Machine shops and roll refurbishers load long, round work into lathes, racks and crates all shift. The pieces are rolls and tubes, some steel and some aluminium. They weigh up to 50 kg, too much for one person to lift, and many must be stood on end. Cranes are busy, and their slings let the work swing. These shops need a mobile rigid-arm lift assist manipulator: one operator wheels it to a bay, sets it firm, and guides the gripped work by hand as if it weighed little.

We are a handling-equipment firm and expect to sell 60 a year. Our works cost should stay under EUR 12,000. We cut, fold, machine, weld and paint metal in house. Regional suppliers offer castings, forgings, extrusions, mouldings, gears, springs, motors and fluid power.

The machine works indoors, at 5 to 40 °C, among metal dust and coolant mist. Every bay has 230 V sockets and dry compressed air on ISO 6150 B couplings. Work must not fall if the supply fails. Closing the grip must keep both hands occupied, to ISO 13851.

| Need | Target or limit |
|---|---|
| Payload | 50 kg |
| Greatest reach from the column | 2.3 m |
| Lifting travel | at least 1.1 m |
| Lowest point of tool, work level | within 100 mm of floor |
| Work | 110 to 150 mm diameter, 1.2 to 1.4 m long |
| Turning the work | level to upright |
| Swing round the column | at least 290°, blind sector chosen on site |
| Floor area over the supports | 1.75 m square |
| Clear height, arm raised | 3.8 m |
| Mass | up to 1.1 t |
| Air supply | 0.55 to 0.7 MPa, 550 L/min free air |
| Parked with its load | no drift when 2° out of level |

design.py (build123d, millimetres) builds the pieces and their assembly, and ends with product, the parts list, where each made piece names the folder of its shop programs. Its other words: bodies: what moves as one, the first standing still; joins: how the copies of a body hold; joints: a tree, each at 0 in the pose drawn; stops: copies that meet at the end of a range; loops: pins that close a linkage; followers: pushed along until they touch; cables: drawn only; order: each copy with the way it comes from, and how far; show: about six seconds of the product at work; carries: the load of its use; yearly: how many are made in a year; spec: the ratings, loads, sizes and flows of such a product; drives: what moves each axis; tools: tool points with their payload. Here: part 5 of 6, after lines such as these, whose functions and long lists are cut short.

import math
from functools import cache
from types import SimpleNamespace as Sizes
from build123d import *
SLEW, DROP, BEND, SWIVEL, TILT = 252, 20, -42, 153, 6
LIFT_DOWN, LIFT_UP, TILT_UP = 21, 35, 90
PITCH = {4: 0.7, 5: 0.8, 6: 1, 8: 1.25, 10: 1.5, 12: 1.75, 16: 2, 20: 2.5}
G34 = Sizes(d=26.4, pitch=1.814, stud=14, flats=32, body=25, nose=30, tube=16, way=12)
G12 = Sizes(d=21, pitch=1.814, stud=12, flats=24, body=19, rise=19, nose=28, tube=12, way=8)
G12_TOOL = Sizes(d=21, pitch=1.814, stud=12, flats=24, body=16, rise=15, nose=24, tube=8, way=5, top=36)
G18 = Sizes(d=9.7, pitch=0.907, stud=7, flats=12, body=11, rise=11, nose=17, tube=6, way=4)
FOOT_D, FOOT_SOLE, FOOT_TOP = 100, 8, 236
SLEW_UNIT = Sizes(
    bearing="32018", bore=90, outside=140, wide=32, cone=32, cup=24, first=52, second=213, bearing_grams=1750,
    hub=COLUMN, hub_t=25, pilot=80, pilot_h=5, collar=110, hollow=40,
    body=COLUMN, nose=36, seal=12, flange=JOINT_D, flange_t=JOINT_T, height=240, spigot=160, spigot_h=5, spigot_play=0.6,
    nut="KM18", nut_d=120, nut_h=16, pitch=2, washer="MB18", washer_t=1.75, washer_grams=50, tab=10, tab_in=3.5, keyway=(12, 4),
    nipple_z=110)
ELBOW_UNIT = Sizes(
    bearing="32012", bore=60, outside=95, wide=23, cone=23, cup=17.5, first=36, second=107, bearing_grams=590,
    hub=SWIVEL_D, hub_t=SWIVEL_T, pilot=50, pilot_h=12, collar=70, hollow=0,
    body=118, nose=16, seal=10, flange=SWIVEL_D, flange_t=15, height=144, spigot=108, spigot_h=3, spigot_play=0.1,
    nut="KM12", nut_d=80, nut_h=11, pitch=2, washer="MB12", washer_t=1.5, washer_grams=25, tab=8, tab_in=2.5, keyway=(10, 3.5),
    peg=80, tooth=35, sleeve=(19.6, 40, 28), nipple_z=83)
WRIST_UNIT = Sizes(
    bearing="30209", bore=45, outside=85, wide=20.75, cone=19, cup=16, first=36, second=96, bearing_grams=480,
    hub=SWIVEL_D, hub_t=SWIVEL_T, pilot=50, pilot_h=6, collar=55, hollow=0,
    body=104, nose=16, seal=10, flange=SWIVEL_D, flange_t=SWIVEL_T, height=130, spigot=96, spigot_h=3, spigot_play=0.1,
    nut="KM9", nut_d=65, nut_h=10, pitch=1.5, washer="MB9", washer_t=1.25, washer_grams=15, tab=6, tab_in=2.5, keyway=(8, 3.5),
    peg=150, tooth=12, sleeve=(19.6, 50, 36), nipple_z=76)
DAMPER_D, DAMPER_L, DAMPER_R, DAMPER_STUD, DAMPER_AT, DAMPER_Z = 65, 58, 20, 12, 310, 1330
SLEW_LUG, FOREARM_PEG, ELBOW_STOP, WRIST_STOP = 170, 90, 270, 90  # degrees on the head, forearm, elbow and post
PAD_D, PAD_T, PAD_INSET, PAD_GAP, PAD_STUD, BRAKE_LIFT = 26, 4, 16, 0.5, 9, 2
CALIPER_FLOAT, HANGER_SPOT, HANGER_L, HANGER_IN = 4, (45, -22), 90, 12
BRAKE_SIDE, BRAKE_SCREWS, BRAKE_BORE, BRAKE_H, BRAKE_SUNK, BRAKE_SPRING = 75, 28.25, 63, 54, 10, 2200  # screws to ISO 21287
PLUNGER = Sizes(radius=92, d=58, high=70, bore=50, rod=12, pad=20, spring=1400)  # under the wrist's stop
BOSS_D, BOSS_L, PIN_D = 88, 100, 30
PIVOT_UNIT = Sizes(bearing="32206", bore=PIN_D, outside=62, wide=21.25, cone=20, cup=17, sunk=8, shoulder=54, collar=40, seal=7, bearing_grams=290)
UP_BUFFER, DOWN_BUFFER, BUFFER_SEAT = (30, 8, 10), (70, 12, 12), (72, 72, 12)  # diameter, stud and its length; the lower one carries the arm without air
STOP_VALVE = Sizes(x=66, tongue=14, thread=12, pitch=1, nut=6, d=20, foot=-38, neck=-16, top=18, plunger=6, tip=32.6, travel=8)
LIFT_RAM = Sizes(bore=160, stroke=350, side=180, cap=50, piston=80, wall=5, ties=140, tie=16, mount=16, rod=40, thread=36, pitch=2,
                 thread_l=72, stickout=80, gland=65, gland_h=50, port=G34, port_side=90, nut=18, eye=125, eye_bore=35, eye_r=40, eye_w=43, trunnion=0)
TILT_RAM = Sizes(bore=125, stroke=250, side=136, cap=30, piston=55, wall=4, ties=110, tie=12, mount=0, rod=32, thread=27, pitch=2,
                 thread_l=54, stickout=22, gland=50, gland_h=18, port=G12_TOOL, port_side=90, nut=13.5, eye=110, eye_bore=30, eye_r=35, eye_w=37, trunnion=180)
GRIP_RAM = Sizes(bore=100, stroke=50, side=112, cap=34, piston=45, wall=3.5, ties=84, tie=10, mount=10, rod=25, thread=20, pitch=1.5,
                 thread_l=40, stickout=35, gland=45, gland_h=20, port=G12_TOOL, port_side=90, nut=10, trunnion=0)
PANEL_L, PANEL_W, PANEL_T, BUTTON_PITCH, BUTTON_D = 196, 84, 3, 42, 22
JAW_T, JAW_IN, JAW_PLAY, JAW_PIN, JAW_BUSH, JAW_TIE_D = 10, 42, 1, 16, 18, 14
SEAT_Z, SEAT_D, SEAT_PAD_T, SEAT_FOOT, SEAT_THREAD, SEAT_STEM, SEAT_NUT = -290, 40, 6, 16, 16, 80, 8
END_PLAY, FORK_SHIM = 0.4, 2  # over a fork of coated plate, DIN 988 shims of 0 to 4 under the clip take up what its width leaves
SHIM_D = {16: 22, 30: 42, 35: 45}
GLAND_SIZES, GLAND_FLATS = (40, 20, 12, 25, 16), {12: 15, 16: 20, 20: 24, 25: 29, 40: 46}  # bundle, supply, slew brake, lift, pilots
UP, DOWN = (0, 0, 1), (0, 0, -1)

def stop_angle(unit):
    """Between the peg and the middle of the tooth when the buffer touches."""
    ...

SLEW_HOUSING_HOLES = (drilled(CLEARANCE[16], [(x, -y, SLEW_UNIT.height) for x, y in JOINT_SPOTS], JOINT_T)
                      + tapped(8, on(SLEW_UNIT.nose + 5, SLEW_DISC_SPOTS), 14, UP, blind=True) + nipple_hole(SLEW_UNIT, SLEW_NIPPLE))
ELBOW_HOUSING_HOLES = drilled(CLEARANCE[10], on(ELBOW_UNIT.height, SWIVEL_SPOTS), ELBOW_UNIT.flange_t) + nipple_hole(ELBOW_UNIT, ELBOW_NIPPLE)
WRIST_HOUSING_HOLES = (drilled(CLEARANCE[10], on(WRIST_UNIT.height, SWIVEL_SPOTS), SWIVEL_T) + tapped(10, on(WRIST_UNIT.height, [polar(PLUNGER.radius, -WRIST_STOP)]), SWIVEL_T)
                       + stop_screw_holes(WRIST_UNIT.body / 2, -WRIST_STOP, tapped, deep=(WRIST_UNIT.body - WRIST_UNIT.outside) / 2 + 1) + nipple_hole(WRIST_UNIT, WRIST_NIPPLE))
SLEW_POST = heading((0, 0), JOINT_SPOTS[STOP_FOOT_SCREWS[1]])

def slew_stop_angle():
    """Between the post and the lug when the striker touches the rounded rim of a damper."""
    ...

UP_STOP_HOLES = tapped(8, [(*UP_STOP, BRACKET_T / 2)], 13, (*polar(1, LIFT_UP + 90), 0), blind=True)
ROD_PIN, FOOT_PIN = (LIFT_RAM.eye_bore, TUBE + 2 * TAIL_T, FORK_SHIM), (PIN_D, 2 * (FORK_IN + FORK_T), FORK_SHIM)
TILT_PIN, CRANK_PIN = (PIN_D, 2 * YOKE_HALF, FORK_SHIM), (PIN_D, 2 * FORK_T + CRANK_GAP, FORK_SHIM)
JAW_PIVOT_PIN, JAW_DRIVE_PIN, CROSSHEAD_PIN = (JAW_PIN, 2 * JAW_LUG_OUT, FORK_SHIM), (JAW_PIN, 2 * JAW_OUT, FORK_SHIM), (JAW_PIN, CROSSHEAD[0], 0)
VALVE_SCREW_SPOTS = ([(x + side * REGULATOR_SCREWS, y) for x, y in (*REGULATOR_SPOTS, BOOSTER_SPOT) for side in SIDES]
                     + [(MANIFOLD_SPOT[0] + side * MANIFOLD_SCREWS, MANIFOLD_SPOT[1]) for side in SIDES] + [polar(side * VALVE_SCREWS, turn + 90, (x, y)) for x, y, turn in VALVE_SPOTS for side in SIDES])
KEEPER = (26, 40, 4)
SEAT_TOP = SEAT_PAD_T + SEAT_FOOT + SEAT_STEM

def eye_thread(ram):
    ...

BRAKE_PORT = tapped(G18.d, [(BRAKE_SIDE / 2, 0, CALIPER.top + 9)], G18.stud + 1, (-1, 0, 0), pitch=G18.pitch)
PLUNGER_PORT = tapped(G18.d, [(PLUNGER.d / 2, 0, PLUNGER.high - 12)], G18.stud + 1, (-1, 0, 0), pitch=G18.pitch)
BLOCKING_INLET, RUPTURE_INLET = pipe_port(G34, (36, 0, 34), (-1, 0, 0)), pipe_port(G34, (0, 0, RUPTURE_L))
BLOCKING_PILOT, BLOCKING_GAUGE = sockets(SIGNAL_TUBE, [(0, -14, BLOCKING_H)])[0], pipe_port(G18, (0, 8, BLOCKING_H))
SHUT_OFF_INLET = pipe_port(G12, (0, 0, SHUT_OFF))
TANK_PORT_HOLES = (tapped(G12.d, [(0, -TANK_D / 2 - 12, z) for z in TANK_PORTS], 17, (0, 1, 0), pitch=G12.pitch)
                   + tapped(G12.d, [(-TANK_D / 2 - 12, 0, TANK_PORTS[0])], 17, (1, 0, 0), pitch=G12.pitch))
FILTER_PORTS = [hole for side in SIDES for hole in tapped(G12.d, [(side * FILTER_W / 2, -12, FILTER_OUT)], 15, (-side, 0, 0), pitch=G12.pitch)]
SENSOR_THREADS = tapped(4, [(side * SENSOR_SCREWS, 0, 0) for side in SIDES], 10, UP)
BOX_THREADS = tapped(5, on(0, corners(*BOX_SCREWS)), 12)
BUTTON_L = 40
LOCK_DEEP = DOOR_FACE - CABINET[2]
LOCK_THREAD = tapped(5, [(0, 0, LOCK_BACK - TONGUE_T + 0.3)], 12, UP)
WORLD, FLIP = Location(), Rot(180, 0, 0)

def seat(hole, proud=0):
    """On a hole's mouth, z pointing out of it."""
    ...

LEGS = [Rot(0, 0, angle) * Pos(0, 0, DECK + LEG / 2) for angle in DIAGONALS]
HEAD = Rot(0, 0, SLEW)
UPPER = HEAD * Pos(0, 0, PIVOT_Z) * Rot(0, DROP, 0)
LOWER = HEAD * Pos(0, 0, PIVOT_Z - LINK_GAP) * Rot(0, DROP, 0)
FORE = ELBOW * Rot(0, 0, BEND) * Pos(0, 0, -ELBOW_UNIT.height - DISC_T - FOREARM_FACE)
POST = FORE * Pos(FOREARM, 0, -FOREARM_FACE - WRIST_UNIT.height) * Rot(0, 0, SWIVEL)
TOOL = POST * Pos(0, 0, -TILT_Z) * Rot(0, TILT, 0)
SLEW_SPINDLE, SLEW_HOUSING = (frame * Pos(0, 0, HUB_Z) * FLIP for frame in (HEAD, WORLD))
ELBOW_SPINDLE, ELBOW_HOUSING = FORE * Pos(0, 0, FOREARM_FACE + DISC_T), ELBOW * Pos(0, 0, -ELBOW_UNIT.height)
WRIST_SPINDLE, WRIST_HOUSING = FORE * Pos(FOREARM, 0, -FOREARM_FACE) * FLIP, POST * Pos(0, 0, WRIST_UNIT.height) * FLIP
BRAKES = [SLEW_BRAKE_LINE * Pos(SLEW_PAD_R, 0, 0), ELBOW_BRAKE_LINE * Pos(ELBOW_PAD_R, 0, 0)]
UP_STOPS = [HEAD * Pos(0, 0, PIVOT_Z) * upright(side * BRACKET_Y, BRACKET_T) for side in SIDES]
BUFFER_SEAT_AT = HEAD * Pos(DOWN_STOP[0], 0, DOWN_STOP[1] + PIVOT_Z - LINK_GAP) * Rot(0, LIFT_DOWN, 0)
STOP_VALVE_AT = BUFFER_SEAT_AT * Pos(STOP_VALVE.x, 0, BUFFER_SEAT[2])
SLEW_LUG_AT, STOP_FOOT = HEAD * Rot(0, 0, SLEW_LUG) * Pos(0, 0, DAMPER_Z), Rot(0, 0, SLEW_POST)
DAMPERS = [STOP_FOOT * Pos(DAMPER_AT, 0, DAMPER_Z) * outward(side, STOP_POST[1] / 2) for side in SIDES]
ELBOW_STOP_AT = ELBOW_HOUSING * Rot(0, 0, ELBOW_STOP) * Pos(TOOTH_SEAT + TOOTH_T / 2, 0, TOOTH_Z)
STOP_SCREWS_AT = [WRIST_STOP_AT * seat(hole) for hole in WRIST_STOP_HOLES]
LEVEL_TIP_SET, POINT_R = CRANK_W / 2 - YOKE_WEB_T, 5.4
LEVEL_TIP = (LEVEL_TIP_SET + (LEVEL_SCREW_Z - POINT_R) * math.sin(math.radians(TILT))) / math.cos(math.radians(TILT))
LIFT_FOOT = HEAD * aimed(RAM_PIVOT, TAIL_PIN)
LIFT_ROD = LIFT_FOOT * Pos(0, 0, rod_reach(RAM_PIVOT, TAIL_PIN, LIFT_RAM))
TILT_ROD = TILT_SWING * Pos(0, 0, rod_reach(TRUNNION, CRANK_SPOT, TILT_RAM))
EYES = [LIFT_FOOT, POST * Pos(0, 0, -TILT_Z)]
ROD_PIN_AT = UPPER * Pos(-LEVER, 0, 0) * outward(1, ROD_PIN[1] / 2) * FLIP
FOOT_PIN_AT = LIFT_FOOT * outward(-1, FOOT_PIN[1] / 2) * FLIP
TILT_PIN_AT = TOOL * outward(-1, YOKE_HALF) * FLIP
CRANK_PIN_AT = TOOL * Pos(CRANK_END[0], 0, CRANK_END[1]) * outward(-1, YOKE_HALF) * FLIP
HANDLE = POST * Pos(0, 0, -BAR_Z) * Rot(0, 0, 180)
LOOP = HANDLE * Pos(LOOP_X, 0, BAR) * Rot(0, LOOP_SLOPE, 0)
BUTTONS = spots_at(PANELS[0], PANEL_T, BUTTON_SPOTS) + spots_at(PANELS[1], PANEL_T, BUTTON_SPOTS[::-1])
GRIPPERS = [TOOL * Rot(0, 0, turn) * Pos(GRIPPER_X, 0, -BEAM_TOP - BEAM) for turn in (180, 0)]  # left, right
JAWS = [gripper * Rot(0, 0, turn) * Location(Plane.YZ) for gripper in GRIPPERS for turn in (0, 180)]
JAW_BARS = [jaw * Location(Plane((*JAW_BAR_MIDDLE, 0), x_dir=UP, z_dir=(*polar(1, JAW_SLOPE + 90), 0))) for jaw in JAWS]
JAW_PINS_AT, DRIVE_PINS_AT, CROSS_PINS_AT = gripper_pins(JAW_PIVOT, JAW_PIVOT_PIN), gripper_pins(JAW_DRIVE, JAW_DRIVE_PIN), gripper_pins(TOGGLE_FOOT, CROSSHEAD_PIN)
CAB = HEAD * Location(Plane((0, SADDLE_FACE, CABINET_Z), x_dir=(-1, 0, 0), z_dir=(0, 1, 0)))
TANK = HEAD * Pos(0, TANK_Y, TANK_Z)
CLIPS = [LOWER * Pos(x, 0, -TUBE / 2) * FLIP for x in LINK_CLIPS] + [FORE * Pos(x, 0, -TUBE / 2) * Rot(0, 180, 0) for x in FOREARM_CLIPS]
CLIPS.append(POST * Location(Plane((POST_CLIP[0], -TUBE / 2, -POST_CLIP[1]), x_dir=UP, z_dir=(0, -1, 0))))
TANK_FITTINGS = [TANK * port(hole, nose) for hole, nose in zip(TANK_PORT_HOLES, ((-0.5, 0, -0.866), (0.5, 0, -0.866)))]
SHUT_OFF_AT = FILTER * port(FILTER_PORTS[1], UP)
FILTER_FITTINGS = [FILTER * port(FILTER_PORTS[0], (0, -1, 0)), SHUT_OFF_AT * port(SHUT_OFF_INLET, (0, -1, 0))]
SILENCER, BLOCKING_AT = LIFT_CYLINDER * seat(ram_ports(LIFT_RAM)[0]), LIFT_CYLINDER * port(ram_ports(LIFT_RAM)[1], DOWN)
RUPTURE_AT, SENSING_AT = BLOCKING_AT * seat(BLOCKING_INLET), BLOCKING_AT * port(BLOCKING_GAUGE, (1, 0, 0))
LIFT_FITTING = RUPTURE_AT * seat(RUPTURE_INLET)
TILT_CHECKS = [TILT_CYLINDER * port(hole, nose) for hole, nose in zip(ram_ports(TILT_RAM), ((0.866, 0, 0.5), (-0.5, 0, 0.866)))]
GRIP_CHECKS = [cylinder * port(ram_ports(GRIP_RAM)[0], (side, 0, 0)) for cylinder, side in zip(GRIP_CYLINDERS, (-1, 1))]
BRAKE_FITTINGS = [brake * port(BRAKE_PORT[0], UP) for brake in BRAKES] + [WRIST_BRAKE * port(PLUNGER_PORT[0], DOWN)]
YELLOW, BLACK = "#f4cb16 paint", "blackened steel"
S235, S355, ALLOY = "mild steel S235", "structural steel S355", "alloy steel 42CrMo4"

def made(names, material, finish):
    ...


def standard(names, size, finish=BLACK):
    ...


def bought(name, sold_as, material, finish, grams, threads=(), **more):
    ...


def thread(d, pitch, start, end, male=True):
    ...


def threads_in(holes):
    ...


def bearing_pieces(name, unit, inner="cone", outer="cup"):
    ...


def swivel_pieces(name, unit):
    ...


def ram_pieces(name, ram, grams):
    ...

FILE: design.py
def eye_pieces(name, ram, grams):
    size = f"M{ram.thread}x{ram.pitch}"
    return {**bought(f"{name} rod eye", f"rod end ISO 8139 {size}, bore {ram.eye_bore}, bronze lined", "steel", "zinc steel", grams, threads_in(eye_thread(ram))),
            **bought(f"{name} rod nut", f"thin nut ISO 8675 {size}", "steel", "zinc steel", round(grams / 10), thread(ram.thread, ram.pitch, 0, ram.nut, False))}


def fitting_piece(name, size, g, grams, kind="swivel elbow"):
    return bought(name, f"push-in {kind} {size} x {g.tube}", "brass", "nickel", grams, thread(g.d, g.pitch, 0, -g.stud))


def gland_pieces(name, m):
    return {**bought(f"{name} gland", f"cable gland M{m}x1.5", "PA6", "black plastic", round(m * m / 40), thread(m, 1.5, 0, -10)),
            **bought(f"{name} gland nut", f"gland nut M{m}x1.5", "PA6", "black plastic", round(m / 8), thread(m, 1.5, 0, 5, False))}


def valve_piece(name, sold_as):
    return bought(f"{name} valve", sold_as, "aluminium", "#c8c8c0 paint", 220)


FIXED_CASTOR, SWIVEL_CASTOR = "fixed castor 125 x 45, polyurethane, 400 kg", "swivel castor 125 x 45, polyurethane, 400 kg"
FOOT, WORK_SEAT = "levelling foot M20 x 200, pad 100, 15 kN", "clamping spindle M16 x 80 with bonded NBR pad 40, 5 kN"
BRAKE_CYLINDER, WRIST_CYLINDER = (f"spring-applied two-piston air brake cylinder with lined plunger, bore {bore}, {spring} N" for bore, spring in ((BRAKE_BORE, BRAKE_SPRING), (PLUNGER.bore, PLUNGER.spring)))
GLAND_NAMES = ("Bundle", "Supply", "Brake", "Lift", "Pilot")
VALVE_NAMES = ("Pressure selector", "Load latch", "Release interlock", "Grip", "Grip hold", "Tilt", "Brake", "Lowering", "Clamp sensing", "Supply sensing", "Lift speed")
LIMIT_VALVE = "plunger-operated 3/2 limit valve, normally open, spring return, barrel M12x1, switches after 1 of 8 travel"
FILTER_UNIT, HINGE, DOOR_LOCK = "filter regulator with mist separator G1/2, 1 MPa", "concealed weld-on cabinet hinge", "quarter-turn cabinet lock M22"

# Cap screws are 12.9. Every screw in a tapped hole, and every plain nut on the column, goes in with medium thread lock.
# Screws in the clamps round tubes are drawn to 7 kN (M8) and 9 kN (M10), which the clamp plates bear.
PIECES = {
    **made("Base plate, Base rib, Outrigger, Outrigger cap, Outrigger sleeve, Foot boss, Push hoop, Hoop foot, Column foot plate, Foot gusset, Column flange, "
           "Slew brake arm, Elbow brake arm, Brake caliper, Column plug, Head plate, Cylinder shelf, Shelf gusset, Shelf lug, Column saddle, Filter plate, "
           "Head cheek, Head web, Head lid, Upper stop bracket, Lower stop bracket, Buffer seat, Tail tie, Cylinder foot, Cylinder lug, "
           "Elbow base, Elbow cheek, Elbow front plate, Cheek tie, Forearm cap, Forearm root plate, Forearm tip plate, Post flange, Post foot, "
           "Trunnion plate, Thrust key, Lower handle bar, Upper handle bar, Bar cap, Handle loop, Button panel, "
           "Crank plate, Yoke base, Middle yoke web, Outer yoke web, Crank spacer, Beam cap, Gripper plate, Gripper lug, Jaw tie, Jaw bar", S235, YELLOW),
    **made("Lower column, Upper column, Link tube, Link boss, Tail plate, Pivot eye, Forearm, Post, Tilt lug, Tilt gusset, Beam, Jaw plate, "
           "Slew stop lug, Slew striker, Slew stop foot, Slew stop post, Elbow stop, Wrist stop, Buffer striker, Post clamp, Bar clamp, Gripper clamp", S355, YELLOW),
    **made("Slew housing, Elbow housing, Wrist housing", "ductile iron", YELLOW), **made("Slew spindle, Elbow spindle, Wrist spindle, Wrist stop peg", ALLOY, YELLOW),
    **made("Pivot pin, Pivot sleeve, Elbow stop peg, Cylinder foot pin, Rod eye pin, Tilt pin, Crank pin, Jaw pivot pin, Jaw drive pin, Crosshead pin", ALLOY, BLACK),
    **made("Counterweight axle, Caliper guide pin", ALLOY, "zinc steel"),
    **made("Middle counterweight, Thick counterweight, Thin counterweight, Rod eye spacer, Toggle link, Toggle sleeve, Crosshead, Valve plate", S235, "zinc steel"),
    **made("Slew brake disc, Elbow brake disc, Wrist brake ring", "stainless steel 430", "stainless steel"),
    **made("Trunnion block, Bearing spacer, End washer", S235, BLACK),
    **made("Cabinet, Cabinet door, Lock keeper", "steel DC01", "#e4e0d0 paint"),
    **made("Jaw pad", "rubber NBR", "#e8c84a rubber"),
    **standard("Tee screw", "ISO4762 M4x35"), **standard("Part-present valve screw", "ISO4762 M4x20"), **standard("Valve screw", "ISO4762 M5x10"), **standard("Filter screw", "ISO4762 M6x10"),
    **standard("Hoop screw, Receiver screw", "ISO4762 M8x20"),
    **standard("Cabinet screw", "ISO4762 M8x30"), **standard("Bar clamp screw", "ISO4762 M8x100"),
    **standard("Castor screw", "ISO4762 M10x20"), **standard("Tip screw", "ISO4762 M10x25"), **standard("Short root screw, Trunnion screw", "ISO4762 M10x30"), **standard("Elbow stop screw", "ISO4762 M10x35"),
    **standard("Post screw, Brake arm screw", "ISO4762 M10x40"), **standard("Elbow screw", "ISO4762 M10x45"),
    **standard("Root screw", "ISO4762 M10x50"), **standard("Stop screw, Guide pin screw", "ISO4762 M12x30"),
    **standard("Gripper clamp screw", "ISO4762 M10x110"), **standard("Slew spindle screw", "ISO4762 M12x35"), **standard("Elbow peg screw", "ISO4762 M12x40"),
    **standard("Cylinder foot screw", "ISO4762 M16x35"), **standard("Column foot screw", "ISO4762 M16x40"), **standard("Head screw", "ISO4762 M16x50"),
    **standard("Column joint screw", "ISO4762 M16x60"), **standard("Outrigger screw, Slew stop screw", "ISO4762 M16x80"), **standard("Outrigger washer", "ISO7089 M16"),
    **standard("Button box screw", "ISO7380 M5x12"), **standard("Hose clip screw", "ISO7380 M5x8"), **standard("Jaw screw", "ISO7380 M6x20"),
    **standard("Slew disc screw", "ISO7380 M8x16"), **standard("Crank screw", "ISO7380 M8x80"), **standard("Grip cylinder screw", "ISO7380 M10x25"),
    **standard("Brake ring screw", "ISO10642 M5x12"), **standard("Stop saddle screw", "ISO10642 M8x20"), **standard("Brake screw", "ISO4762 M6x55"),
    **standard("Caliper hanger", f"ROD M6x{HANGER_L}", "zinc steel"), **standard("Caliper hanger nut", "ISO7040 M6", "zinc steel"),
    **standard("Lid screw, Tail tie screw, Cheek tie screw", "ISO10642 M8x25", "#b89a30 paint"),
    **standard("Post clamp bolt", "ISO4017 M10x100"), **standard("Pivot bolt with thread lock", "ISO4017 M12x25", "zinc steel"), **standard("Counterweight bolt with thread lock", "ISO4017 M12x25"),
    **standard("Bar clamp nut, Crank nut", "ISO7040 M8"), **standard("Elbow nut, Root nut, Post nut, Gripper clamp nut", "ISO7040 M10"),
    **standard("Column joint nut, Head nut", "ISO4032 M16"), **standard("Foot lock nut", "ISO4032 M20"), **standard("Grip rod nut", "ISO4035 M20x1.5", "zinc steel"),
    **standard("Tilt stop screw", "ISO4017 M12x80"), **standard("Level stop screw", "ISO4017 M12x60"), **standard("Tilt stop nut, Level stop nut", "ISO4032 M12"),
    **standard("Lower stop valve nut", "ISO4035 M12x1", "zinc steel"), **standard("Work seat nut", "ISO4035 M16", "zinc steel"), **standard("E-clip", "DIN6799 12"),
    **bought("Head dowel", "spring pin ISO 8752 10 x 24", "spring steel", BLACK, 9),
    **bought("Pivot support washer", "shim ring DIN 988 40 x 50 x 1", "steel", "steel", 6),  # picked to lie flush with the sleeve
    **{key: piece for name, d in (("Jaw pin", JAW_PIN), ("Pin", PIN_D), ("Rod pin", ROD_PIN[0]))
       for key, piece in bought(f"{name} shim", f"shim ring DIN 988 {d} x {SHIM_D[d]} x {FORK_SHIM}", "steel", "steel", round(d / 4)).items()},
    **bought("Pin circlip", "circlip DIN 471 30 x 1.5", "spring steel", BLACK, 3, flexible=True),
    **bought("Rod pin circlip", "circlip DIN 471 35 x 1.5", "spring steel", BLACK, 4, flexible=True),
    **bought("Valve plate spacer", "spacer 8.4 x 18 x 10", "steel", "zinc steel", 15),
    **bought("Panel nut", "panel nut M22x1", "brass", "nickel", 10, thread(BUTTON_D, 1, 0, 5, False)),
    **bought("Fixed castor", FIXED_CASTOR, "steel", "#3a3c40 paint", 1000), **bought("Fixed castor wheel", FIXED_CASTOR, "polyurethane on iron", "#26324a plastic", 1200),
    **bought("Swivel castor plate", SWIVEL_CASTOR, "steel", "#3a3c40 paint", 650), **bought("Swivel castor fork", SWIVEL_CASTOR, "steel", "#3a3c40 paint", 850),
    **bought("Swivel castor wheel", SWIVEL_CASTOR, "polyurethane on iron", "#26324a plastic", 1200),
    **bought("Levelling foot", FOOT, "steel", "chrome", 900, thread(20, PITCH[20], 60, FOOT_TOP)), **bought("Foot sole", FOOT, "rubber NBR", "black rubber", 75),
    **swivel_pieces("Slew", SLEW_UNIT), **swivel_pieces("Elbow", ELBOW_UNIT), **swivel_pieces("Wrist", WRIST_UNIT),
    **bearing_pieces("Pivot", PIVOT_UNIT, "inner ring", "outer ring"),
    **bought("Work seat", WORK_SEAT, "steel", "zinc steel", 190, thread(SEAT_THREAD, PITCH[SEAT_THREAD], SEAT_TOP - SEAT_STEM, SEAT_TOP)), **bought("Work seat pad", WORK_SEAT, "rubber NBR", "black rubber", 9),
    **bought("Flanged bush", "flanged bronze bush 30 x 38 x 30", "sintered bronze", "bronze", 100), **bought("Trunnion bush", "wrapped bronze bush 25 x 28 x 20", "phosphor bronze", "bronze", 20),
    **bought("Toggle bush", "wrapped bronze bush 16 x 18 x 15", "phosphor bronze", "bronze", 6), **bought("Jaw bush", "wrapped bronze bush 16 x 18 x 10", "phosphor bronze", "bronze", 4),
    **bought("Caliper bush", "wrapped bronze bush 16 x 18 x 25", "phosphor bronze", "bronze", 11),
    **bought("Grease nipple", "grease nipple DIN 71412 M6", "steel", "zinc steel", 3, thread(6, 1, 0, -5.5)),
    **bought("Stop buffer sleeve", "polyurethane buffer sleeve 19.6 x 50 x 36", "TPU", "#d8b83a plastic", 72),
    **bought("Elbow buffer sleeve", "polyurethane buffer sleeve 19.6 x 40 x 28", "TPU", "#d8b83a plastic", 32),
    **bought("Slew damper", "elastomer profile damper 65 x 58, stud M12, 190 J", "TPU", "#2a2a2c plastic", 135, thread(12, PITCH[12], 0, -DAMPER_STUD)),
    **bought("Lower lift buffer", "polyurethane buffer 70 x 20, stud M12", "TPU", "#b5552a plastic", 170, thread(12, PITCH[12], 0, -DOWN_BUFFER[2])),
    **bought("Lift buffer", "polyurethane buffer 30 x 20, stud M8", "TPU", "#b5552a plastic", 30, thread(8, PITCH[8], 0, -10)),
    **bought("Brake cylinder", BRAKE_CYLINDER, "aluminium", "aluminium", 950, threads_in(BRAKE_PORT)), **bought("Brake plunger", BRAKE_CYLINDER, "steel", "chrome", 380),
    **bought("Backing pad", "lined brake pad 26, stud M10", "steel", "#4a4038 paint", 18, thread(10, PITCH[10], 0, -PAD_STUD)),
    **bought("Wrist brake cylinder", WRIST_CYLINDER, "aluminium", "#1c1c20 paint", 520, thread(10, PITCH[10], 0, -12) + threads_in(PLUNGER_PORT)),
    **bought("Wrist brake plunger", WRIST_CYLINDER, "steel", "chrome", 220),
    **ram_pieces("Lift", LIFT_RAM, (10500, 3000, 7500)), **ram_pieces("Tilt", TILT_RAM, (5200, 1350, 3300)), **ram_pieces("Grip", GRIP_RAM, (2300, 300, 1100)),
    **eye_pieces("Lift", LIFT_RAM, 1650), **eye_pieces("Tilt", TILT_RAM, 1100),
    **fitting_piece("Lift fitting", "G3/4", G34, 95, "straight fitting"), **fitting_piece("Main fitting", "G1/2", G12, 60), **fitting_piece("Brake fitting", "G1/8", G18, 12),
    **fitting_piece("Tool fitting", "G1/2", G12_TOOL, 55, "two-outlet elbow, one outlet reduced to 4,"),
    **bought("Port check valve", "pilot-operated check valve with meter-out throttle and bleed, banjo G1/2 x 8, pilot 4", "aluminium", "#1c1c20 paint", 110, thread(G12.d, G12.pitch, 0, -G12.stud)),
    **bought("Blocking valve", "air-piloted 2/2 blocking valve, banjo G3/4, normally closed, with gauge port and bleed", "aluminium", "aluminium", 330, thread(G34.d, G34.pitch, 0, -G34.stud) + threads_in([BLOCKING_INLET, BLOCKING_GAUGE])),
    **bought("Load sensing valve", "adjustable pressure threshold valve 3/2, normally open, banjo G1/8", "aluminium", "#1c1c20 paint", 45, thread(G18.d, G18.pitch, 0, -G18.stud)),
    **bought("Lower stop valve", LIMIT_VALVE, "brass", "nickel", 70, thread(STOP_VALVE.thread, STOP_VALVE.pitch, STOP_VALVE.neck, STOP_VALVE.top)),
    **bought("Lower stop plunger", LIMIT_VALVE, "stainless steel", "stainless steel", 7),
    **bought("Hose rupture valve", "air fuse G3/4, shuts at 700 L/min", "aluminium", "aluminium", 130, thread(G34.d, G34.pitch, 0, -G34.stud) + threads_in([RUPTURE_INLET])),

    **bought("Shut-off valve", "lockable 3/2 shut-off and dump valve G1/2", "aluminium", "#1c1c20 paint", 210, thread(G12.d, G12.pitch, 0, -G12.stud) + threads_in([SHUT_OFF_INLET])),
    **bought("Safety valve", "safety relief valve G1/2, opens at 0.8 MPa", "brass", "brass", 150, thread(G12.d, G12.pitch, 0, -G12.stud)),
    **bought("Silencer", "sintered bronze silencer with exhaust throttle G3/4", "sintered bronze", "bronze", 95, thread(G34.d, G34.pitch, 0, -G34.stud)),
    **bought("Supply coupling", "air hose plug ISO 6150 B for 12 tube", "aluminium", "#1c1c20 paint", 60),
    **bought("Air receiver", "air receiver 10 L, 1 MPa, with inlet check valve and drain cock", "steel", YELLOW, 7500, threads_in(TANK_PORT_HOLES)),
    **bought("Filter head", FILTER_UNIT, "aluminium", "#1c1c20 paint", 800, threads_in(FILTER_PORTS)), **bought("Filter bowl", FILTER_UNIT, "aluminium", "#9a9890 paint", 130),
    **bought("Balance regulator", "precision air regulator with gauge, 0.01 to 0.8 MPa", "aluminium", "#c8c8c0 paint", 380),
    **bought("Booster regulator", "air-piloted precision regulator, 0.01 to 0.8 MPa", "aluminium", "#c8c8c0 paint", 600),
    **bought("Manifold", "push-in manifold, 10 ports", "aluminium", "aluminium", 220),
    **valve_piece("Pressure selector", "air-piloted 3/2 selector valve G1/8, two pilots and spring"),
    **valve_piece("Load latch", "double-piloted 3/2 memory valve G1/8, setting pilot dominant, two outlets"),
    **valve_piece("Release interlock", "two-pressure (AND) valve G1/8, each inlet with a through port"),
    **valve_piece("Grip", "double-piloted 5/3 valve G1/4, spring-centred, closed centre, with exhaust throttles and a gauge port"),
    **valve_piece("Grip hold", "shuttle (OR) valve G1/8"),
    **valve_piece("Lift speed", "throttle valve G3/8 with locked needle, set to C = 2 dm3/(s bar)"),
    **valve_piece("Tilt", "double-piloted 5/3 valve G1/4, closed centre"),
    **valve_piece("Brake", "air-piloted 3/2 valve G1/4, normally closed, two outlets"),
    **valve_piece("Lowering", "air-piloted 2/2 valve G1/2, normally open, with by-pass throttle"),
    **valve_piece("Clamp sensing", "pressure threshold valve 3/2 G1/8, normally open, shuts over 0.05 MPa"),
    **valve_piece("Supply sensing", "adjustable pressure sequence valve 3/2 G1/8, normally closed"),
    **bought("Part-present valve", "magnetic proximity air valve 3/2, normally open, adjustable", "aluminium", "#1c1c20 paint", 45, threads_in(SENSOR_THREADS)),
    **bought("Grip tee", "push-in union tee 8, with fixing holes", "brass", "nickel", 30),
    **bought("Hose clip", "P-clip 28", "steel", "black rubber", 14), **bought("Cable tie", "cable tie 4.8 x 430", "PA6", "black plastic", 3, flexible=True),
    **{key: piece for name, m in zip(GLAND_NAMES, GLAND_SIZES) for key, piece in gland_pieces(name, m).items()},
    **bought("Button box", "die-cast button box 190 x 72 x 60", "aluminium", YELLOW, 380, threads_in(BOX_THREADS)),
    **bought("Push button", "push-button 3/2 air valve, 22 mm", "brass", "#1f7a3a plastic", 60, thread(BUTTON_D, 1, 0, -BUTTON_L)),
    **bought("Release button", "shrouded push-button 3/2 air valve, 22 mm", "brass", "#1c1c20 plastic", 70, thread(BUTTON_D, 1, 0, -BUTTON_L)),
    **bought("Reset button", "push-button 3/2 reset valve, 22 mm, held open by its own outlet", "brass", "#2a6fd0 plastic", 70, thread(BUTTON_D, 1, 0, -BUTTON_L)),
    **bought("Tilt switch", "three-position selector 5/3 air valve, 22 mm, spring-centred, open centre", "brass", "#1c1c20 plastic", 80, thread(BUTTON_D, 1, 0, -BUTTON_L)),
    **bought("Brake switch", "two-position selector 3/2 air valve, 22 mm", "brass", "#1c1c20 plastic", 65, thread(BUTTON_D, 1, 0, -BUTTON_L)),
    **bought("Emergency stop button", "latching mushroom 3/2 air valve, 22 mm", "brass", "#c0281e plastic", 80, thread(BUTTON_D, 1, 0, -BUTTON_L)),
    **bought("Door hinge leaf", HINGE, "steel", "#e4e0d0 paint", 55), **bought("Door hinge knuckle", HINGE, "steel", "#e4e0d0 paint", 25),
    **bought("Door lock housing", DOOR_LOCK, "zinc", "chrome", 90, thread(22, 1, 0, -LOCK_DEEP)), **bought("Door lock insert", DOOR_LOCK, "zinc", "#1c1c20 paint", 30, threads_in(LOCK_THREAD)),
    **bought("Door lock tongue", "lock cam 8 square, 29 long", "steel", "zinc steel", 9), **standard("Tongue screw", "ISO7380 M5x8"),
}


# ---------------------------------------------------------------- order of assembly; each step also names its body and its joins

BODIES, JOINS, ORDER = {"frame": []}, [], []
AHEAD, BACK, LEFT, RIGHT = (1, 0, 0), (-1, 0, 0), (0, 1, 0), (0, -1, 0)


def at(frame, x=0, y=0, z=0):
    return [round(v, 3) for v in (frame * Pos(x, y, z)).position]


def way(frame, direction):
    return [round(v, 5) for v in ((frame * Pos(direction)).position - frame.position).normalized()]


def copies(name, count, first=1):
    return [f"{name}-{k}" for k in range(first, first + count)]


def listed(names):
    return [names] if isinstance(names, str) else list(names)


def put(body, names, frame=WORLD, direction=UP, travel=60, **joins):
    """A step: copies come from a direction of the frame. body may be a list, one for each copy; weld, press, glue, snap or rests name what they are joined to."""
    names = listed(names)
    for name, owner in zip(names, listed(body) if isinstance(body, list) else [body] * len(names)):
        BODIES.setdefault(owner, []).append(name)
    JOINS.extend([name, other, how] for how, others in joins.items() for name in names for other in listed(others))
    return {"put": names, "from": way(frame, direction), "travel": travel}


def fit(name, frame=WORLD, direction=UP, travel=60):
    return {"put": ["@" + name], "from": way(frame, direction), "travel": travel}


def along_path(step, frame, *moves):
    """The same step by several straight moves, given from its place outward."""
    return {"put": step["put"], "path": [[round(v, 3) for v in (frame * Pos(move)).position - frame.position] for move in moves]}


def one_by_one(body, names, **how):
    return [put(body, name, **how) for name in names]


def group(name, *steps):
    ORDER.append({"group": name, "steps": [{"put": steps[0]["put"]}, *steps[1:]]})


def pinned(body, pin, clip, place, grip, shim=None):
    """A headed pin, then its shim and its clip."""
    shims = [put(body, shim, place, UP, 15)] if shim else []
    return [put(body, pin, place, DOWN, grip[1] + 25), *shims, put(body, clip, place, BACK if grip[0] == JAW_PIN else UP, 25, snap=pin)]


def swivel_head(name, body, spindle_body, housing, unit, nipple, hole):
    """A housing with its bearings, seal and nipple."""
    part = f"{name} housing-1"
    steps = [put(body, part)]
    for k, direction in ((1, DOWN), (2, UP)):
        steps.append(put([spindle_body, body], [f"{name} bearing cone-{k}", f"{name} bearing cup-{k}"], housing, direction))
        JOINS.append([f"{name} bearing cup-{k}", part, "press"])
    JOINS.append([f"{name} bearing cone-1", f"{name} spindle-1", "press"])
    return [*steps, put(body, f"{name} seal-1", housing, DOWN, 20, press=part), put(body, f"Grease nipple-{nipple}", housing * seat(hole), UP, 15)]


def swivel_closed(name, body, spindle, unit):
    return [fit(f"{name.lower()} housing", spindle, UP, unit.height + 40), put(body, f"{name} tab washer-1", spindle, UP, 30), put(body, f"{name} lock nut-1", spindle, UP, 30)]


def brake_unit(k, name, body):
    caliper, first = f"{name} caliper", 2 * k - 1
    return [put(caliper, f"Brake caliper-{k}"), put(caliper, copies("Caliper bush", 2, first), direction=DOWN, travel=30, press=f"Brake caliper-{k}"), put(caliper, f"Backing pad-{k}", travel=90),
            put([caliper, f"{name} brake rod"], [f"Brake cylinder-{k}", f"Brake plunger-{k}"], travel=65), put(caliper, copies("Brake screw", 4, 4 * k - 3)),
            put(caliper, f"Brake fitting-{k}", BRAKE_FITTINGS[k - 1], UP, 15), put(body, copies("Caliper guide pin", 2, first), travel=35)]


def brake_hung(k, name, body):
    """The pins are screwed to the arm, and the hanger's nut is set."""
    return [put(body, copies("Guide pin screw", 2, 2 * k - 1), travel=35), put(f"{name} caliper", f"Caliper hanger-{k}", travel=85), put(f"{name} caliper", f"Caliper hanger nut-{k}", travel=15)]


def bushed_eye(k, body, lug):
    eye = f"Pivot eye-{k + 1}"
    return put(body, eye, EYES[k], LEFT, 70, weld=lug), [put(body, f"Flanged bush-{2 * k + j}", EYES[k], side, 35, press=eye) for j, side in ((1, LEFT), (2, RIGHT))]


def pivot_bearings(k, link, pin_body):
    rings = [[f"Pivot bearing inner ring-{2 * k + j}", f"Pivot bearing outer ring-{2 * k + j}"] for j in (1, 2)]
    JOINS.extend([outer, f"Link boss-{k + 1}", "press"] for _, outer in rings)
    return [put([pin_body, link], rings[0], HEAD, LEFT, 35), put(pin_body, f"Bearing spacer-{k + 1}", HEAD, RIGHT, 80), put([pin_body, link], rings[1], HEAD, RIGHT, 35),
            *[put(link, f"Pivot seal-{2 * k + j}", HEAD, side, 15, press=f"Link boss-{k + 1}") for j, side in ((1, LEFT), (2, RIGHT))]]


def pivot_pinned(k, body):
    steps = [put(body, f"Pivot pin-{k + 1}", HEAD, LEFT, 140)]
    for j, side in ((1, LEFT), (2, RIGHT)):
        steps += [put(body, f"{name}-{2 * k + j}", HEAD, side, 30) for name in ("Pivot sleeve", "Pivot support washer", "End washer", "Pivot bolt with thread lock")]
    return steps


def cylinder(name, body, rod_body, k=1):
    return [body, body, rod_body], [f"{name} cylinder {part}-{k}" for part in ("caps", "barrel", "rod")]


def fittings(body, name, places, first):
    return [put(body, f"{name} fitting-{first + k}", place, UP, 20) for k, place in enumerate(places)]


# Base
for k, leg in enumerate(LEGS, 1):
    tube = f"Outrigger-{k}"
    group(f"outrigger {k}", put("frame", tube), put("frame", [*copies("Outrigger sleeve", 2, 2 * k - 1), f"Foot boss-{k}"], travel=70, weld=tube),
          put("frame", f"Outrigger cap-{2 * k - 1}", leg, BACK, 10, weld=tube), put("frame", f"Outrigger cap-{2 * k}", leg, AHEAD, 10, weld=tube))
    group(f"foot {k}", put("frame", [f"Levelling foot-{k}", f"Foot sole-{k}"]), put("frame", f"Foot lock nut-{k}", travel=80))
group("hoop", put("frame", "Push hoop-1"), put("frame", copies("Hoop foot", 2), direction=DOWN, travel=10, weld="Push hoop-1"))
group("trolley", put("frame", "Base plate-1"),
      *[put("frame", f"Base rib-{k}", direction=DOWN, weld="Base plate-1") for k in (1, 2, 3, 4)],
      *[put(["frame", f"wheel {k}"], [f"Fixed castor-{k}", f"Fixed castor wheel-{k}"], direction=DOWN, travel=20) for k in (1, 2)],
      *[put(["frame", f"castor fork {k}", f"wheel {k + 2}"], [f"Swivel castor {part}-{k}" for part in ("plate", "fork", "wheel")], direction=DOWN, travel=20) for k in (1, 2)],
      *[along_path(put("frame", f"Castor screw-{k + 1}"), WORLD, (0, 0, -22), (30 if k % 4 < 2 else -30, 0, 0), (0, 0, -130)) for k in range(16)],
      *[fit(f"outrigger {k}") for k in (1, 2, 3, 4)], put("frame", copies("Outrigger washer", 8), travel=10), put("frame", copies("Outrigger screw", 8), travel=85),
      *[fit(f"foot {k}", direction=DOWN) for k in (1, 2, 3, 4)], fit("hoop"), put("frame", copies("Hoop screw", 8), travel=25))
group("lower column", put("frame", "Column foot plate-1"), put("frame", "Lower column-1", weld="Column foot plate-1"),
      *[put("frame", f"Foot gusset-{k}", leg, AHEAD, 40, weld=["Column foot plate-1", "Lower column-1"]) for k, leg in enumerate(LEGS, 1)],
      put("frame", "Column flange-1", weld="Lower column-1"))

# Mast
group("slew housing", *swivel_head("Slew", "frame", "column", SLEW_HOUSING, SLEW_UNIT, 1, SLEW_HOUSING_HOLES[-1]),
      put("frame", "Slew brake disc-1"), put("frame", copies("Slew disc screw", 6), travel=20))
group("slew stop", put("frame", "Slew stop foot-1"), put("frame", "Slew stop post-1", weld="Slew stop foot-1"),
      *[put("frame", f"Slew damper-{k}", damper, UP, 20) for k, damper in enumerate(DAMPERS, 1)])
group("slew brake", *brake_unit(1, "slew", "column"))
group("mast", put("column", "Upper column-1"), put("column", "Column plug-1", direction=DOWN, weld="Upper column-1"), put("column", "Head plate-1", weld="Upper column-1"),
      put("column", "Slew brake arm-1", BRAKES[0], AHEAD, weld="Upper column-1"), put("column", "Cylinder shelf-1", HEAD, BACK, weld="Upper column-1"),
      put("column", "Shelf gusset-1", HEAD, BACK, 300, weld=["Upper column-1", "Cylinder shelf-1"]), put("column", copies("Shelf lug", 2), weld="Cylinder shelf-1"),
      put("column", copies("Column saddle", 2), HEAD, LEFT, weld="Upper column-1"), put("column", copies("Column saddle", 2, 3), HEAD, RIGHT, weld="Upper column-1"),
      put("column", "Filter plate-1", HEAD, AHEAD, weld="Column saddle-4"), put("column", "Slew stop lug-1", SLEW_LUG_AT, AHEAD, weld=["Upper column-1", "Column plug-1"]),
      put("column", "Slew striker-1", SLEW_LUG_AT, AHEAD, weld="Slew stop lug-1"),
      put("column", "Slew spindle-1", direction=DOWN), put("column", copies("Slew spindle screw", 8), direction=DOWN, travel=50),
      *swivel_closed("Slew", "column", SLEW_SPINDLE, SLEW_UNIT),
      fit("slew brake", BRAKES[0], AHEAD, 90), *brake_hung(1, "slew", "column"))
group("head", put("column", "Head plate-2"), put("column", copies("Lower stop bracket", 2), weld="Head plate-2"), put("column", "Head web-1", weld="Head plate-2"),
      put("column", "Buffer seat-1", BUFFER_SEAT_AT, weld=copies("Lower stop bracket", 2)),
      *[put("column", f"Head cheek-{k}", HEAD, side, weld=["Head plate-2", "Head web-1"]) for k, side in ((1, LEFT), (2, RIGHT))],
      put("column", "Lower lift buffer-1", BUFFER_SEAT_AT, UP, 15),
      put(["column", "stop plunger"], ["Lower stop valve-1", "Lower stop plunger-1"], STOP_VALVE_AT, DOWN, 50), put("column", "Lower stop valve nut-1", STOP_VALVE_AT, UP, 35))
group("lid", put("column", "Head lid-1"), put("column", copies("Upper stop bracket", 2), direction=DOWN, weld="Head lid-1"),
      put("column", copies("Lift buffer", 2), UP_STOPS[0] * seat(UP_STOP_HOLES[0]), UP, 15))

# Links and lift cylinder
group("upper link", put("upper link", "Link tube-1"), put("upper link", ["Link boss-1", "Link boss-3"], HEAD, LEFT, 110, weld="Link tube-1"),
      *[put("upper link", f"Tail plate-{k}", HEAD, side, 20, weld=["Link tube-1", "Link boss-1"]) for k, side in ((1, LEFT), (2, RIGHT))],
      put("upper link", "Buffer striker-1", UPPER, UP, 15, weld="Link tube-1"),
      put("upper link", copies("Tail tie", 2), UPPER, UP, 80), *[put("upper link", copies("Tail tie screw", 2, k), HEAD, side, 30) for k, side in ((1, LEFT), (3, RIGHT))],
      *pivot_bearings(0, "upper link", "column"), *pivot_bearings(2, "upper link", "elbow bracket"))
group("lower link", put("lower link", "Link tube-2"), put("lower link", ["Link boss-2", "Link boss-4"], HEAD, LEFT, 110, weld="Link tube-2"),
      put("lower link", "Buffer striker-2", LOWER, DOWN, 15, weld="Link tube-2"),
      *pivot_bearings(1, "lower link", "column"), *pivot_bearings(3, "lower link", "elbow bracket"),
      put("lower link", copies("Hose clip", 3), LOWER, DOWN, 20), put("lower link", copies("Hose clip screw", 3), LOWER, DOWN, 15))
lift_eye, lift_bushes = bushed_eye(0, "lift cylinder", "Cylinder lug-1")
group("lift cylinder", put("lift cylinder", "Cylinder foot-1"), put("lift cylinder", "Cylinder lug-1", LIFT_FOOT, DOWN, weld="Cylinder foot-1"), lift_eye, *lift_bushes,
      put(*cylinder("Lift", "lift cylinder", "lift rod"), LIFT_FOOT, UP, 20), put("lift cylinder", copies("Cylinder foot screw", 4), LIFT_FOOT, DOWN, 40),
      put("lift rod", "Lift rod nut-1", LIFT_ROD, UP, 80), put("lift rod", "Lift rod eye-1", LIFT_ROD, UP, 65),
      *[put("lift cylinder", f"{name}-1", place, UP, 20) for name, place in (
          ("Blocking valve", BLOCKING_AT), ("Load sensing valve", SENSING_AT), ("Hose rupture valve", RUPTURE_AT), ("Lift fitting", LIFT_FITTING), ("Silencer", SILENCER))])

# Forearm with both swivels
group("elbow housing", *swivel_head("Elbow", "elbow bracket", "forearm", ELBOW_HOUSING, ELBOW_UNIT, 2, ELBOW_HOUSING_HOLES[-1]),
      put("elbow bracket", "Elbow stop-1", ELBOW_STOP_AT, AHEAD, 20), put("elbow bracket", copies("Elbow stop screw", 2), ELBOW_STOP_AT, AHEAD, 40))
group("wrist housing", *swivel_head("Wrist", "post", "forearm", WRIST_HOUSING, WRIST_UNIT, 3, WRIST_HOUSING_HOLES[-1]),
      put(["post", "wrist brake rod"], ["Wrist brake cylinder-1", "Wrist brake plunger-1"], travel=20), *fittings("post", "Brake", BRAKE_FITTINGS[2:], 3),
      put("post", "Wrist stop-1", travel=40), *[put("post", f"Stop saddle screw-{k}", place, UP, 25) for k, place in enumerate(STOP_SCREWS_AT, 1)])
group("elbow brake", *brake_unit(2, "elbow", "elbow bracket"), put("elbow bracket", "Elbow brake arm-1"), *brake_hung(2, "elbow", "elbow bracket"))
group("elbow bracket", put("elbow bracket", "Elbow base-1"), put("elbow bracket", "Elbow front plate-1", weld="Elbow base-1"),
      *[put("elbow bracket", f"Elbow cheek-{k}", HEAD, side, weld=["Elbow base-1", "Elbow front plate-1"]) for k, side in ((1, LEFT), (2, RIGHT))],
      put("elbow bracket", copies("Cheek tie", 2), HEAD, BACK, 90), *[put("elbow bracket", copies("Cheek tie screw", 2, k), HEAD, side, 30) for k, side in ((1, LEFT), (3, RIGHT))])
group("forearm", put("forearm", "Forearm-1"), put("forearm", "Forearm cap-1", FORE, BACK, 10, weld="Forearm-1"), put("forearm", "Forearm cap-2", FORE, AHEAD, 10, weld="Forearm-1"),
      put("forearm", "Forearm root plate-1", weld="Forearm-1"), put("forearm", "Forearm tip plate-1", direction=DOWN, weld="Forearm-1"),
      put("forearm", "Elbow brake disc-1"), put("forearm", "Elbow spindle-1"), put("forearm", ["Short root screw-1", *copies("Root screw", 5)]), put("forearm", copies("Root nut", 5), direction=DOWN, travel=20),
      put("forearm", "Elbow stop peg-1", travel=20), put("forearm", "Elbow peg screw-1", direction=DOWN, travel=45), put("forearm", "Elbow buffer sleeve-1", travel=35, press="Elbow stop peg-1"),
      *swivel_closed("Elbow", "forearm", ELBOW_SPINDLE, ELBOW_UNIT),
      put("forearm", "Wrist spindle-1", direction=DOWN), put("forearm", copies("Tip screw", 5), travel=30),
      put("forearm", "Wrist brake ring-1", direction=DOWN, travel=130), put("forearm", copies("Brake ring screw", 3), direction=DOWN, travel=20),
      put("forearm", "Wrist stop peg-1", direction=DOWN, travel=15), put("forearm", "Stop screw-1", travel=35), put("forearm", "Stop buffer sleeve-1", direction=DOWN, travel=40, press="Wrist stop peg-1"),
      *swivel_closed("Wrist", "forearm", WRIST_SPINDLE, WRIST_UNIT),
      fit("elbow brake", BRAKES[1], AHEAD, 100), fit("elbow bracket"), put("elbow bracket", copies("Elbow screw", 4) + copies("Brake arm screw", 2)),
      *one_by_one("elbow bracket", copies("Elbow nut", 4), direction=DOWN, travel=20),
      put("forearm", copies("Hose clip", 3, 4), direction=DOWN, travel=20), put("forearm", copies("Hose clip screw", 3, 4), direction=DOWN, travel=15))

# Post and handle
tilt_eye, tilt_bushes = bushed_eye(1, "post", "Tilt lug-1")
group("post", put("post", "Post-1"), put("post", "Post flange-1", weld="Post-1"), put("post", "Post foot-1", direction=DOWN, weld="Post-1"),
      put("post", "Tilt lug-1", direction=DOWN, weld="Post foot-1"), tilt_eye,
      *[put("post", f"Tilt gusset-{k}", POST, side, 40, weld=["Tilt lug-1", "Post foot-1", "Pivot eye-2"]) for k, side in ((1, LEFT), (2, RIGHT))], put("post", "Lower handle bar-1", HANDLE, AHEAD, weld="Post-1"),
      put("post", "Bar cap-1", HANDLE, AHEAD, 10, weld="Lower handle bar-1"), put("post", copies("Thrust key", 2), POST, BACK, 15, weld="Post-1"), *tilt_bushes,
      put("post", "Hose clip-7", CLIPS[6], UP, 20), put("post", "Hose clip screw-7", CLIPS[6], UP, 15))
group("level stop", put("level screw", "Level stop screw-1"), put("post", "Level stop nut-1", POST, AHEAD, 50))
group("handle", put("post", "Upper handle bar-1"), put("post", "Bar cap-2", HANDLE, BACK, 10, weld="Upper handle bar-1"), put("post", "Bar cap-3", HANDLE, AHEAD, 10, weld="Upper handle bar-1"),
      put("post", "Handle loop-1", direction=DOWN, weld="Upper handle bar-1"), put("post", copies("Button panel", 2), LOOP, UP, 30, weld="Handle loop-1"),
      put("post", ["Emergency stop button-1", "Reset button-1", *copies("Push button", 3), "Release button-1", "Tilt switch-1", "Brake switch-1"], LOOP, UP, 50), put("post", copies("Panel nut", len(BUTTONS)), LOOP, DOWN, 45),
      put("post", copies("Button box", 2), LOOP, DOWN, 50), put("post", copies("Button box screw", 8), LOOP, UP, 20))
group("tilt cylinder", put(*cylinder("Tilt", "tilt cylinder", "tilt rod")), put("tilt rod", "Tilt rod nut-1", TILT_ROD, UP, 60), put("tilt rod", "Tilt rod eye-1", TILT_ROD, UP, 50),
      put("tilt cylinder", copies("Port check valve", 2), TILT_CHECKS[0], UP, 20))
for k in (1, 2):
    group(f"trunnion block {k}", put("post", f"Trunnion block-{k}"), put("post", f"Trunnion bush-{k}", POST, LEFT, 25, press=f"Trunnion block-{k}"))
group("tilt drive", fit("tilt cylinder"), fit("trunnion block 1", POST, LEFT, 30), fit("trunnion block 2", POST, RIGHT, 30),
      put("post", "Trunnion plate-1", POST, AHEAD, 20), put("post", copies("Trunnion screw", 4), POST, BACK, 35))

# Grippers and beam
HANDS = ("left", "right")
JAW_NAMES = [f"{hand} {place}" for hand, places in zip(HANDS, (("front", "rear"), ("rear", "front"))) for place in places]
for j, (name, jaw) in enumerate(zip(JAW_NAMES, JAWS)):
    body, toggle = f"{name} jaw", f"{name} toggle"
    link, sleeve = f"Toggle link-{j + 1}", f"Toggle sleeve-{j + 1}"
    group(toggle, put(toggle, link), put(toggle, sleeve, jaw, UP, 60, weld=link),
          *[put(toggle, f"Toggle bush-{3 * j + k}", jaw, side, 20, press=owner) for k, side, owner in ((1, UP, link), (2, UP, sleeve), (3, DOWN, sleeve))])
    group(body, put(body, f"Jaw plate-{2 * j + 2}"), put(body, f"Jaw bush-{2 * j + 2}", jaw, DOWN, 15, press=f"Jaw plate-{2 * j + 2}"),
          put(body, [*copies("Jaw tie", 2, 2 * j + 1), f"Jaw bar-{j + 1}"], jaw, UP, 20), put(body, copies("Jaw screw", 4, 8 * j + 5), jaw, DOWN, 25),
          put(body, f"Jaw plate-{2 * j + 1}", jaw, UP, 20), put(body, f"Jaw bush-{2 * j + 1}", jaw, UP, 15, press=f"Jaw plate-{2 * j + 1}"),
          put(body, copies("Jaw screw", 4, 8 * j + 1), jaw, UP, 25), put(body, f"Jaw pad-{j + 1}", JAW_BARS[j], UP, 20, glue=f"Jaw bar-{j + 1}"))
for g, (hand, gripper) in enumerate(zip(HANDS, GRIPPERS)):
    rod, linkage = f"{hand} grip rod", []
    sensor = [put("beam", f"Part-present valve-{g + 1}", TOOL, LEFT, 30), put("beam", copies("Part-present valve screw", 2, 2 * g + 1), TOOL, DOWN, 25)]
    group(f"{hand} seat", put(rod, [f"Work seat-{g + 1}", f"Work seat pad-{g + 1}"]), put(rod, f"Work seat nut-{g + 1}", TOOL, UP, 35))
    for j in (2 * g, 2 * g + 1):
        jaw = f"{JAW_NAMES[j]} jaw"
        linkage += [fit(f"{JAW_NAMES[j]} toggle", JAWS[j], AHEAD, 50), *pinned(rod, f"Crosshead pin-{j + 1}", f"E-clip-{j + 9}", CROSS_PINS_AT[j], CROSSHEAD_PIN),
                    fit(jaw, JAWS[j], AHEAD, 110), *pinned("beam", f"Jaw pivot pin-{j + 1}", f"E-clip-{j + 1}", JAW_PINS_AT[j], JAW_PIVOT_PIN, f"Jaw pin shim-{j + 1}"),
                    *pinned(jaw, f"Jaw drive pin-{j + 1}", f"E-clip-{j + 5}", DRIVE_PINS_AT[j], JAW_DRIVE_PIN, f"Jaw pin shim-{j + 5}")]
    group(f"{hand} gripper", put("beam", f"Gripper plate-{g + 1}"), put("beam", copies("Gripper lug", 2, 2 * g + 1), TOOL, DOWN, 20, weld=f"Gripper plate-{g + 1}"),
          put(*cylinder("Grip", "beam", rod, g + 1), TOOL, UP, 135), put("beam", copies("Grip cylinder screw", 4, 4 * g + 1), TOOL, DOWN, 30), *sensor,
          put("beam", [f"Port check valve-{g + 3}", f"Tool fitting-{g + 1}"], GRIP_CHECKS[g], UP, 20),
          put(rod, f"Grip rod nut-{g + 1}", TOOL, DOWN, 50), put(rod, f"Crosshead-{g + 1}", TOOL, DOWN, 40), fit(f"{hand} seat", TOOL, DOWN, 30), *linkage)
group("beam", put("beam", "Yoke base-1"), put("beam", "Middle yoke web-1", TOOL, weld="Yoke base-1"),
      put("beam", ["Crank plate-2", "Crank plate-4"], TOOL, weld=["Yoke base-1", "Middle yoke web-1"]),
      *[put("beam", f"Outer yoke web-{k}", TOOL, AHEAD, weld=["Yoke base-1", f"Crank plate-{2 * k}"]) for k in (1, 2)],
      *[put("beam", f"Crank plate-{2 * k - 1}", TOOL, side, weld=["Yoke base-1", f"Outer yoke web-{k}"]) for k, side in ((1, RIGHT), (2, LEFT))],
      put("beam", "Beam-1", TOOL, DOWN, weld="Yoke base-1"), put("beam", "Beam cap-1", TOOL, BACK, 10, weld="Beam-1"), put("beam", "Beam cap-2", TOOL, AHEAD, 10, weld="Beam-1"),
      put("beam", copies("Crank spacer", 4), TOOL, BACK, 140),
      *[step for k, side, other in ((1, RIGHT, LEFT), (3, LEFT, RIGHT)) for step in (put("beam", copies("Crank screw", 2, k), TOOL, side, 85), put("beam", copies("Crank nut", 2, k), TOOL, other, 20))],
      *one_by_one("beam", copies("Grip tee", 2), frame=TOOL), put("beam", copies("Tee screw", 2), TOOL, UP, 40),
      *[fit(f"{hand} gripper", gripper, AHEAD, 120) for hand, gripper in zip(HANDS, GRIPPERS)], put("beam", copies("Gripper clamp", 2), TOOL),
      put("beam", copies("Gripper clamp screw", 8), TOOL, UP, 115), put("beam", copies("Gripper clamp nut", 8), TOOL, DOWN, 25))

# Cabinet
group("valve plate", put("column", "Valve plate-1"),
      put("column", [*copies("Balance regulator", 2), "Booster regulator-1", "Manifold-1", *(f"{name} valve-1" for name in VALVE_NAMES)], CAB, UP, 20),
      put("column", copies("Valve screw", len(VALVE_SCREW_SPOTS)), CAB, UP, 15))
group("door", put("cabinet door", "Cabinet door-1"), *[put(["column", "cabinet door"], [f"Door hinge leaf-{k}", f"Door hinge knuckle-{k}"], CAB, DOWN, 30) for k in (1, 2)],
      put(["cabinet door", "lock cam"], ["Door lock housing-1", "Door lock insert-1"], CAB, UP, 40), put("cabinet door", f"Panel nut-{len(BUTTONS) + 1}", CAB, DOWN, 30),
      put("lock cam", "Door lock tongue-1", CAB, DOWN, 10), put("lock cam", "Tongue screw-1", CAB, DOWN, 15))
JOINS.extend([f"Door hinge {part}-{k}", other, "weld"] for k in (1, 2) for part, other in (("leaf", "Cabinet-1"), ("knuckle", "Cabinet door-1")))
group("cabinet", put("column", "Cabinet-1"), put("column", "Lock keeper-1", CAB, UP, 20, weld="Cabinet-1"),
      put("column", [f"{name} gland-1" for name in GLAND_NAMES], direction=DOWN, travel=20), put("column", [f"{name} gland nut-1" for name in GLAND_NAMES], travel=15),
      put("column", copies("Valve plate spacer", 4), CAB, UP, 200), fit("valve plate", CAB, UP, 200))
group("receiver", put("column", "Air receiver-1"), *fittings("column", "Main", TANK_FITTINGS, 1), put("column", "Safety valve-1", TANK, BACK, 15))
group("filter", put("column", ["Filter head-1", *copies("Filter bowl", 2)]), put("column", "Shut-off valve-1", SHUT_OFF_AT, UP, 20), *fittings("column", "Main", FILTER_FITTINGS, 3))

# The machine, from the floor up. The feet are screwed down first, and a trestle carries the arm until the counterweights are on.
ORDER += [
    {"put": ["@trolley"]}, fit("lower column"), put("frame", copies("Column foot screw", 8)),
    fit("mast"), fit("slew stop", STOP_FOOT, AHEAD, 120), *one_by_one("frame", copies("Column joint screw", 5) + copies("Slew stop screw", 3), travel=85),
    *one_by_one("frame", copies("Column joint nut", 8), direction=DOWN, travel=25),
    put("column", copies("Head dowel", 2), travel=20, press=["Head plate-1", "Head plate-2"]), fit("head"), put("column", copies("Head screw", 4)), *one_by_one("column", copies("Head nut", 4), direction=DOWN, travel=25),
    fit("lower link", HEAD, AHEAD, 170), *pivot_pinned(1, "column"), fit("upper link", travel=330), *pivot_pinned(0, "column"),
    fit("lid", travel=130), put("column", copies("Lid screw", 3), HEAD, LEFT, 30), put("column", copies("Lid screw", 3, 4), HEAD, RIGHT, 30),
    along_path(fit("lift cylinder"), HEAD, (0, 0, -4), (-550, 0, 0)), *pinned("column", "Cylinder foot pin-1", "Pin circlip-1", FOOT_PIN_AT, FOOT_PIN, "Pin shim-1"),
    put("upper link", copies("Rod eye spacer", 2), UPPER, UP, 90), *pinned("upper link", "Rod eye pin-1", "Rod pin circlip-1", ROD_PIN_AT, ROD_PIN, "Rod pin shim-1"),
    fit("forearm", HEAD, AHEAD, 130), *pivot_pinned(2, "elbow bracket"), *pivot_pinned(3, "elbow bracket"),
    fit("post", direction=DOWN, travel=20), put("post", copies("Post screw", 6), direction=DOWN, travel=45), *one_by_one("post", copies("Post nut", 6), travel=20),
    fit("beam", POST, AHEAD, 260), *pinned("beam", "Tilt pin-1", "Pin circlip-2", TILT_PIN_AT, TILT_PIN, "Pin shim-2"),
    fit("tilt drive", POST, BACK, 100), put("post", "Post clamp-1", POST, AHEAD, 20), put("post", copies("Post clamp bolt", 4), POST, AHEAD, 105),
    *pinned("beam", "Crank pin-1", "Pin circlip-3", CRANK_PIN_AT, CRANK_PIN, "Pin shim-3"), put("post", "Tilt stop screw-1", travel=85), put("post", "Tilt stop nut-1", direction=DOWN, travel=50),
    fit("level stop", POST, BACK, 40), fit("handle"), put("post", "Bar clamp-1"), put("post", "Bar clamp-2", direction=DOWN, travel=20), put("post", copies("Bar clamp screw", 4), travel=105), put("post", copies("Bar clamp nut", 4), direction=DOWN, travel=20),
    put("upper link", "Middle counterweight-1", UPPER, BACK, 200), put("upper link", "Counterweight axle-1", HEAD, LEFT, 210),
    put("upper link", "Thick counterweight-1", HEAD, LEFT, 110), *[put("upper link", f"Thin counterweight-{k}", HEAD, RIGHT, 110) for k in (1, 2)],
    *[step for k, side in ((1, LEFT), (2, RIGHT)) for step in (put("upper link", f"End washer-{8 + k}", HEAD, side, 10), put("upper link", f"Counterweight bolt with thread lock-{k}", HEAD, side, 30))],
    fit("cabinet", CAB), put("column", copies("Cabinet screw", 4), CAB, UP, 40), along_path(fit("door"), CAB, (0, KEEPER[1], 0), (0, 0, 80)),
    fit("receiver", HEAD, RIGHT), put("column", copies("Receiver screw", 4), HEAD, RIGHT, 25), fit("filter", HEAD, AHEAD), put("column", copies("Filter screw", 2), HEAD, AHEAD, 15),
    put("frame", "Supply coupling-1", rests="Base plate-1"), *[{"put": put("post", tie, tie="Post-1")["put"], "in_place": "tied"} for tie in copies("Cable tie", 2)],
]


# ---------------------------------------------------------------- joints

def joint(name, kind, on_body, moves, frame, axis, travel=None, **more):
    return {"name": name, "type": kind, "on": on_body, "moves": moves, "at": at(frame), "axis": way(frame, axis), **({"range": [round(v, 2) for v in travel]} if travel else {}), **more}


def loop(first, second, frame, axis):
    return {"between": [first, second], "at": at(frame), "axis": way(frame, axis)}


def past_stop(short, apart):
    """The travel of a swivel whose tooth and peg would line up after so many degrees."""
    ahead = apart % 360
    return [ahead - 360 + short, ahead - short]


SLEW_RANGE = past_stop(slew_stop_angle(), SLEW_POST - SLEW - SLEW_LUG)
ELBOW_RANGE = past_stop(stop_angle(ELBOW_UNIT), ELBOW_STOP - BEND - FOREARM_PEG)
WRIST_RANGE = past_stop(stop_angle(WRIST_UNIT), FOREARM_PEG - SWIVEL - WRIST_STOP)
LIFT_RANGE, TILT_RANGE = [DROP - LIFT_DOWN, DROP + LIFT_UP], [0, TILT + TILT_UP]
RAISED = {"lift": DROP + 10}
LEVEL_TURN = round(360 * (LEVEL_TIP_SET - LEVEL_TIP) / PITCH[12], 2)  # runs the level screw in through its lock nut, which stays on the lug, until the beam stops level
CALIPERS = list(zip(("slew", "elbow"), ("column", "elbow bracket"), BRAKES))
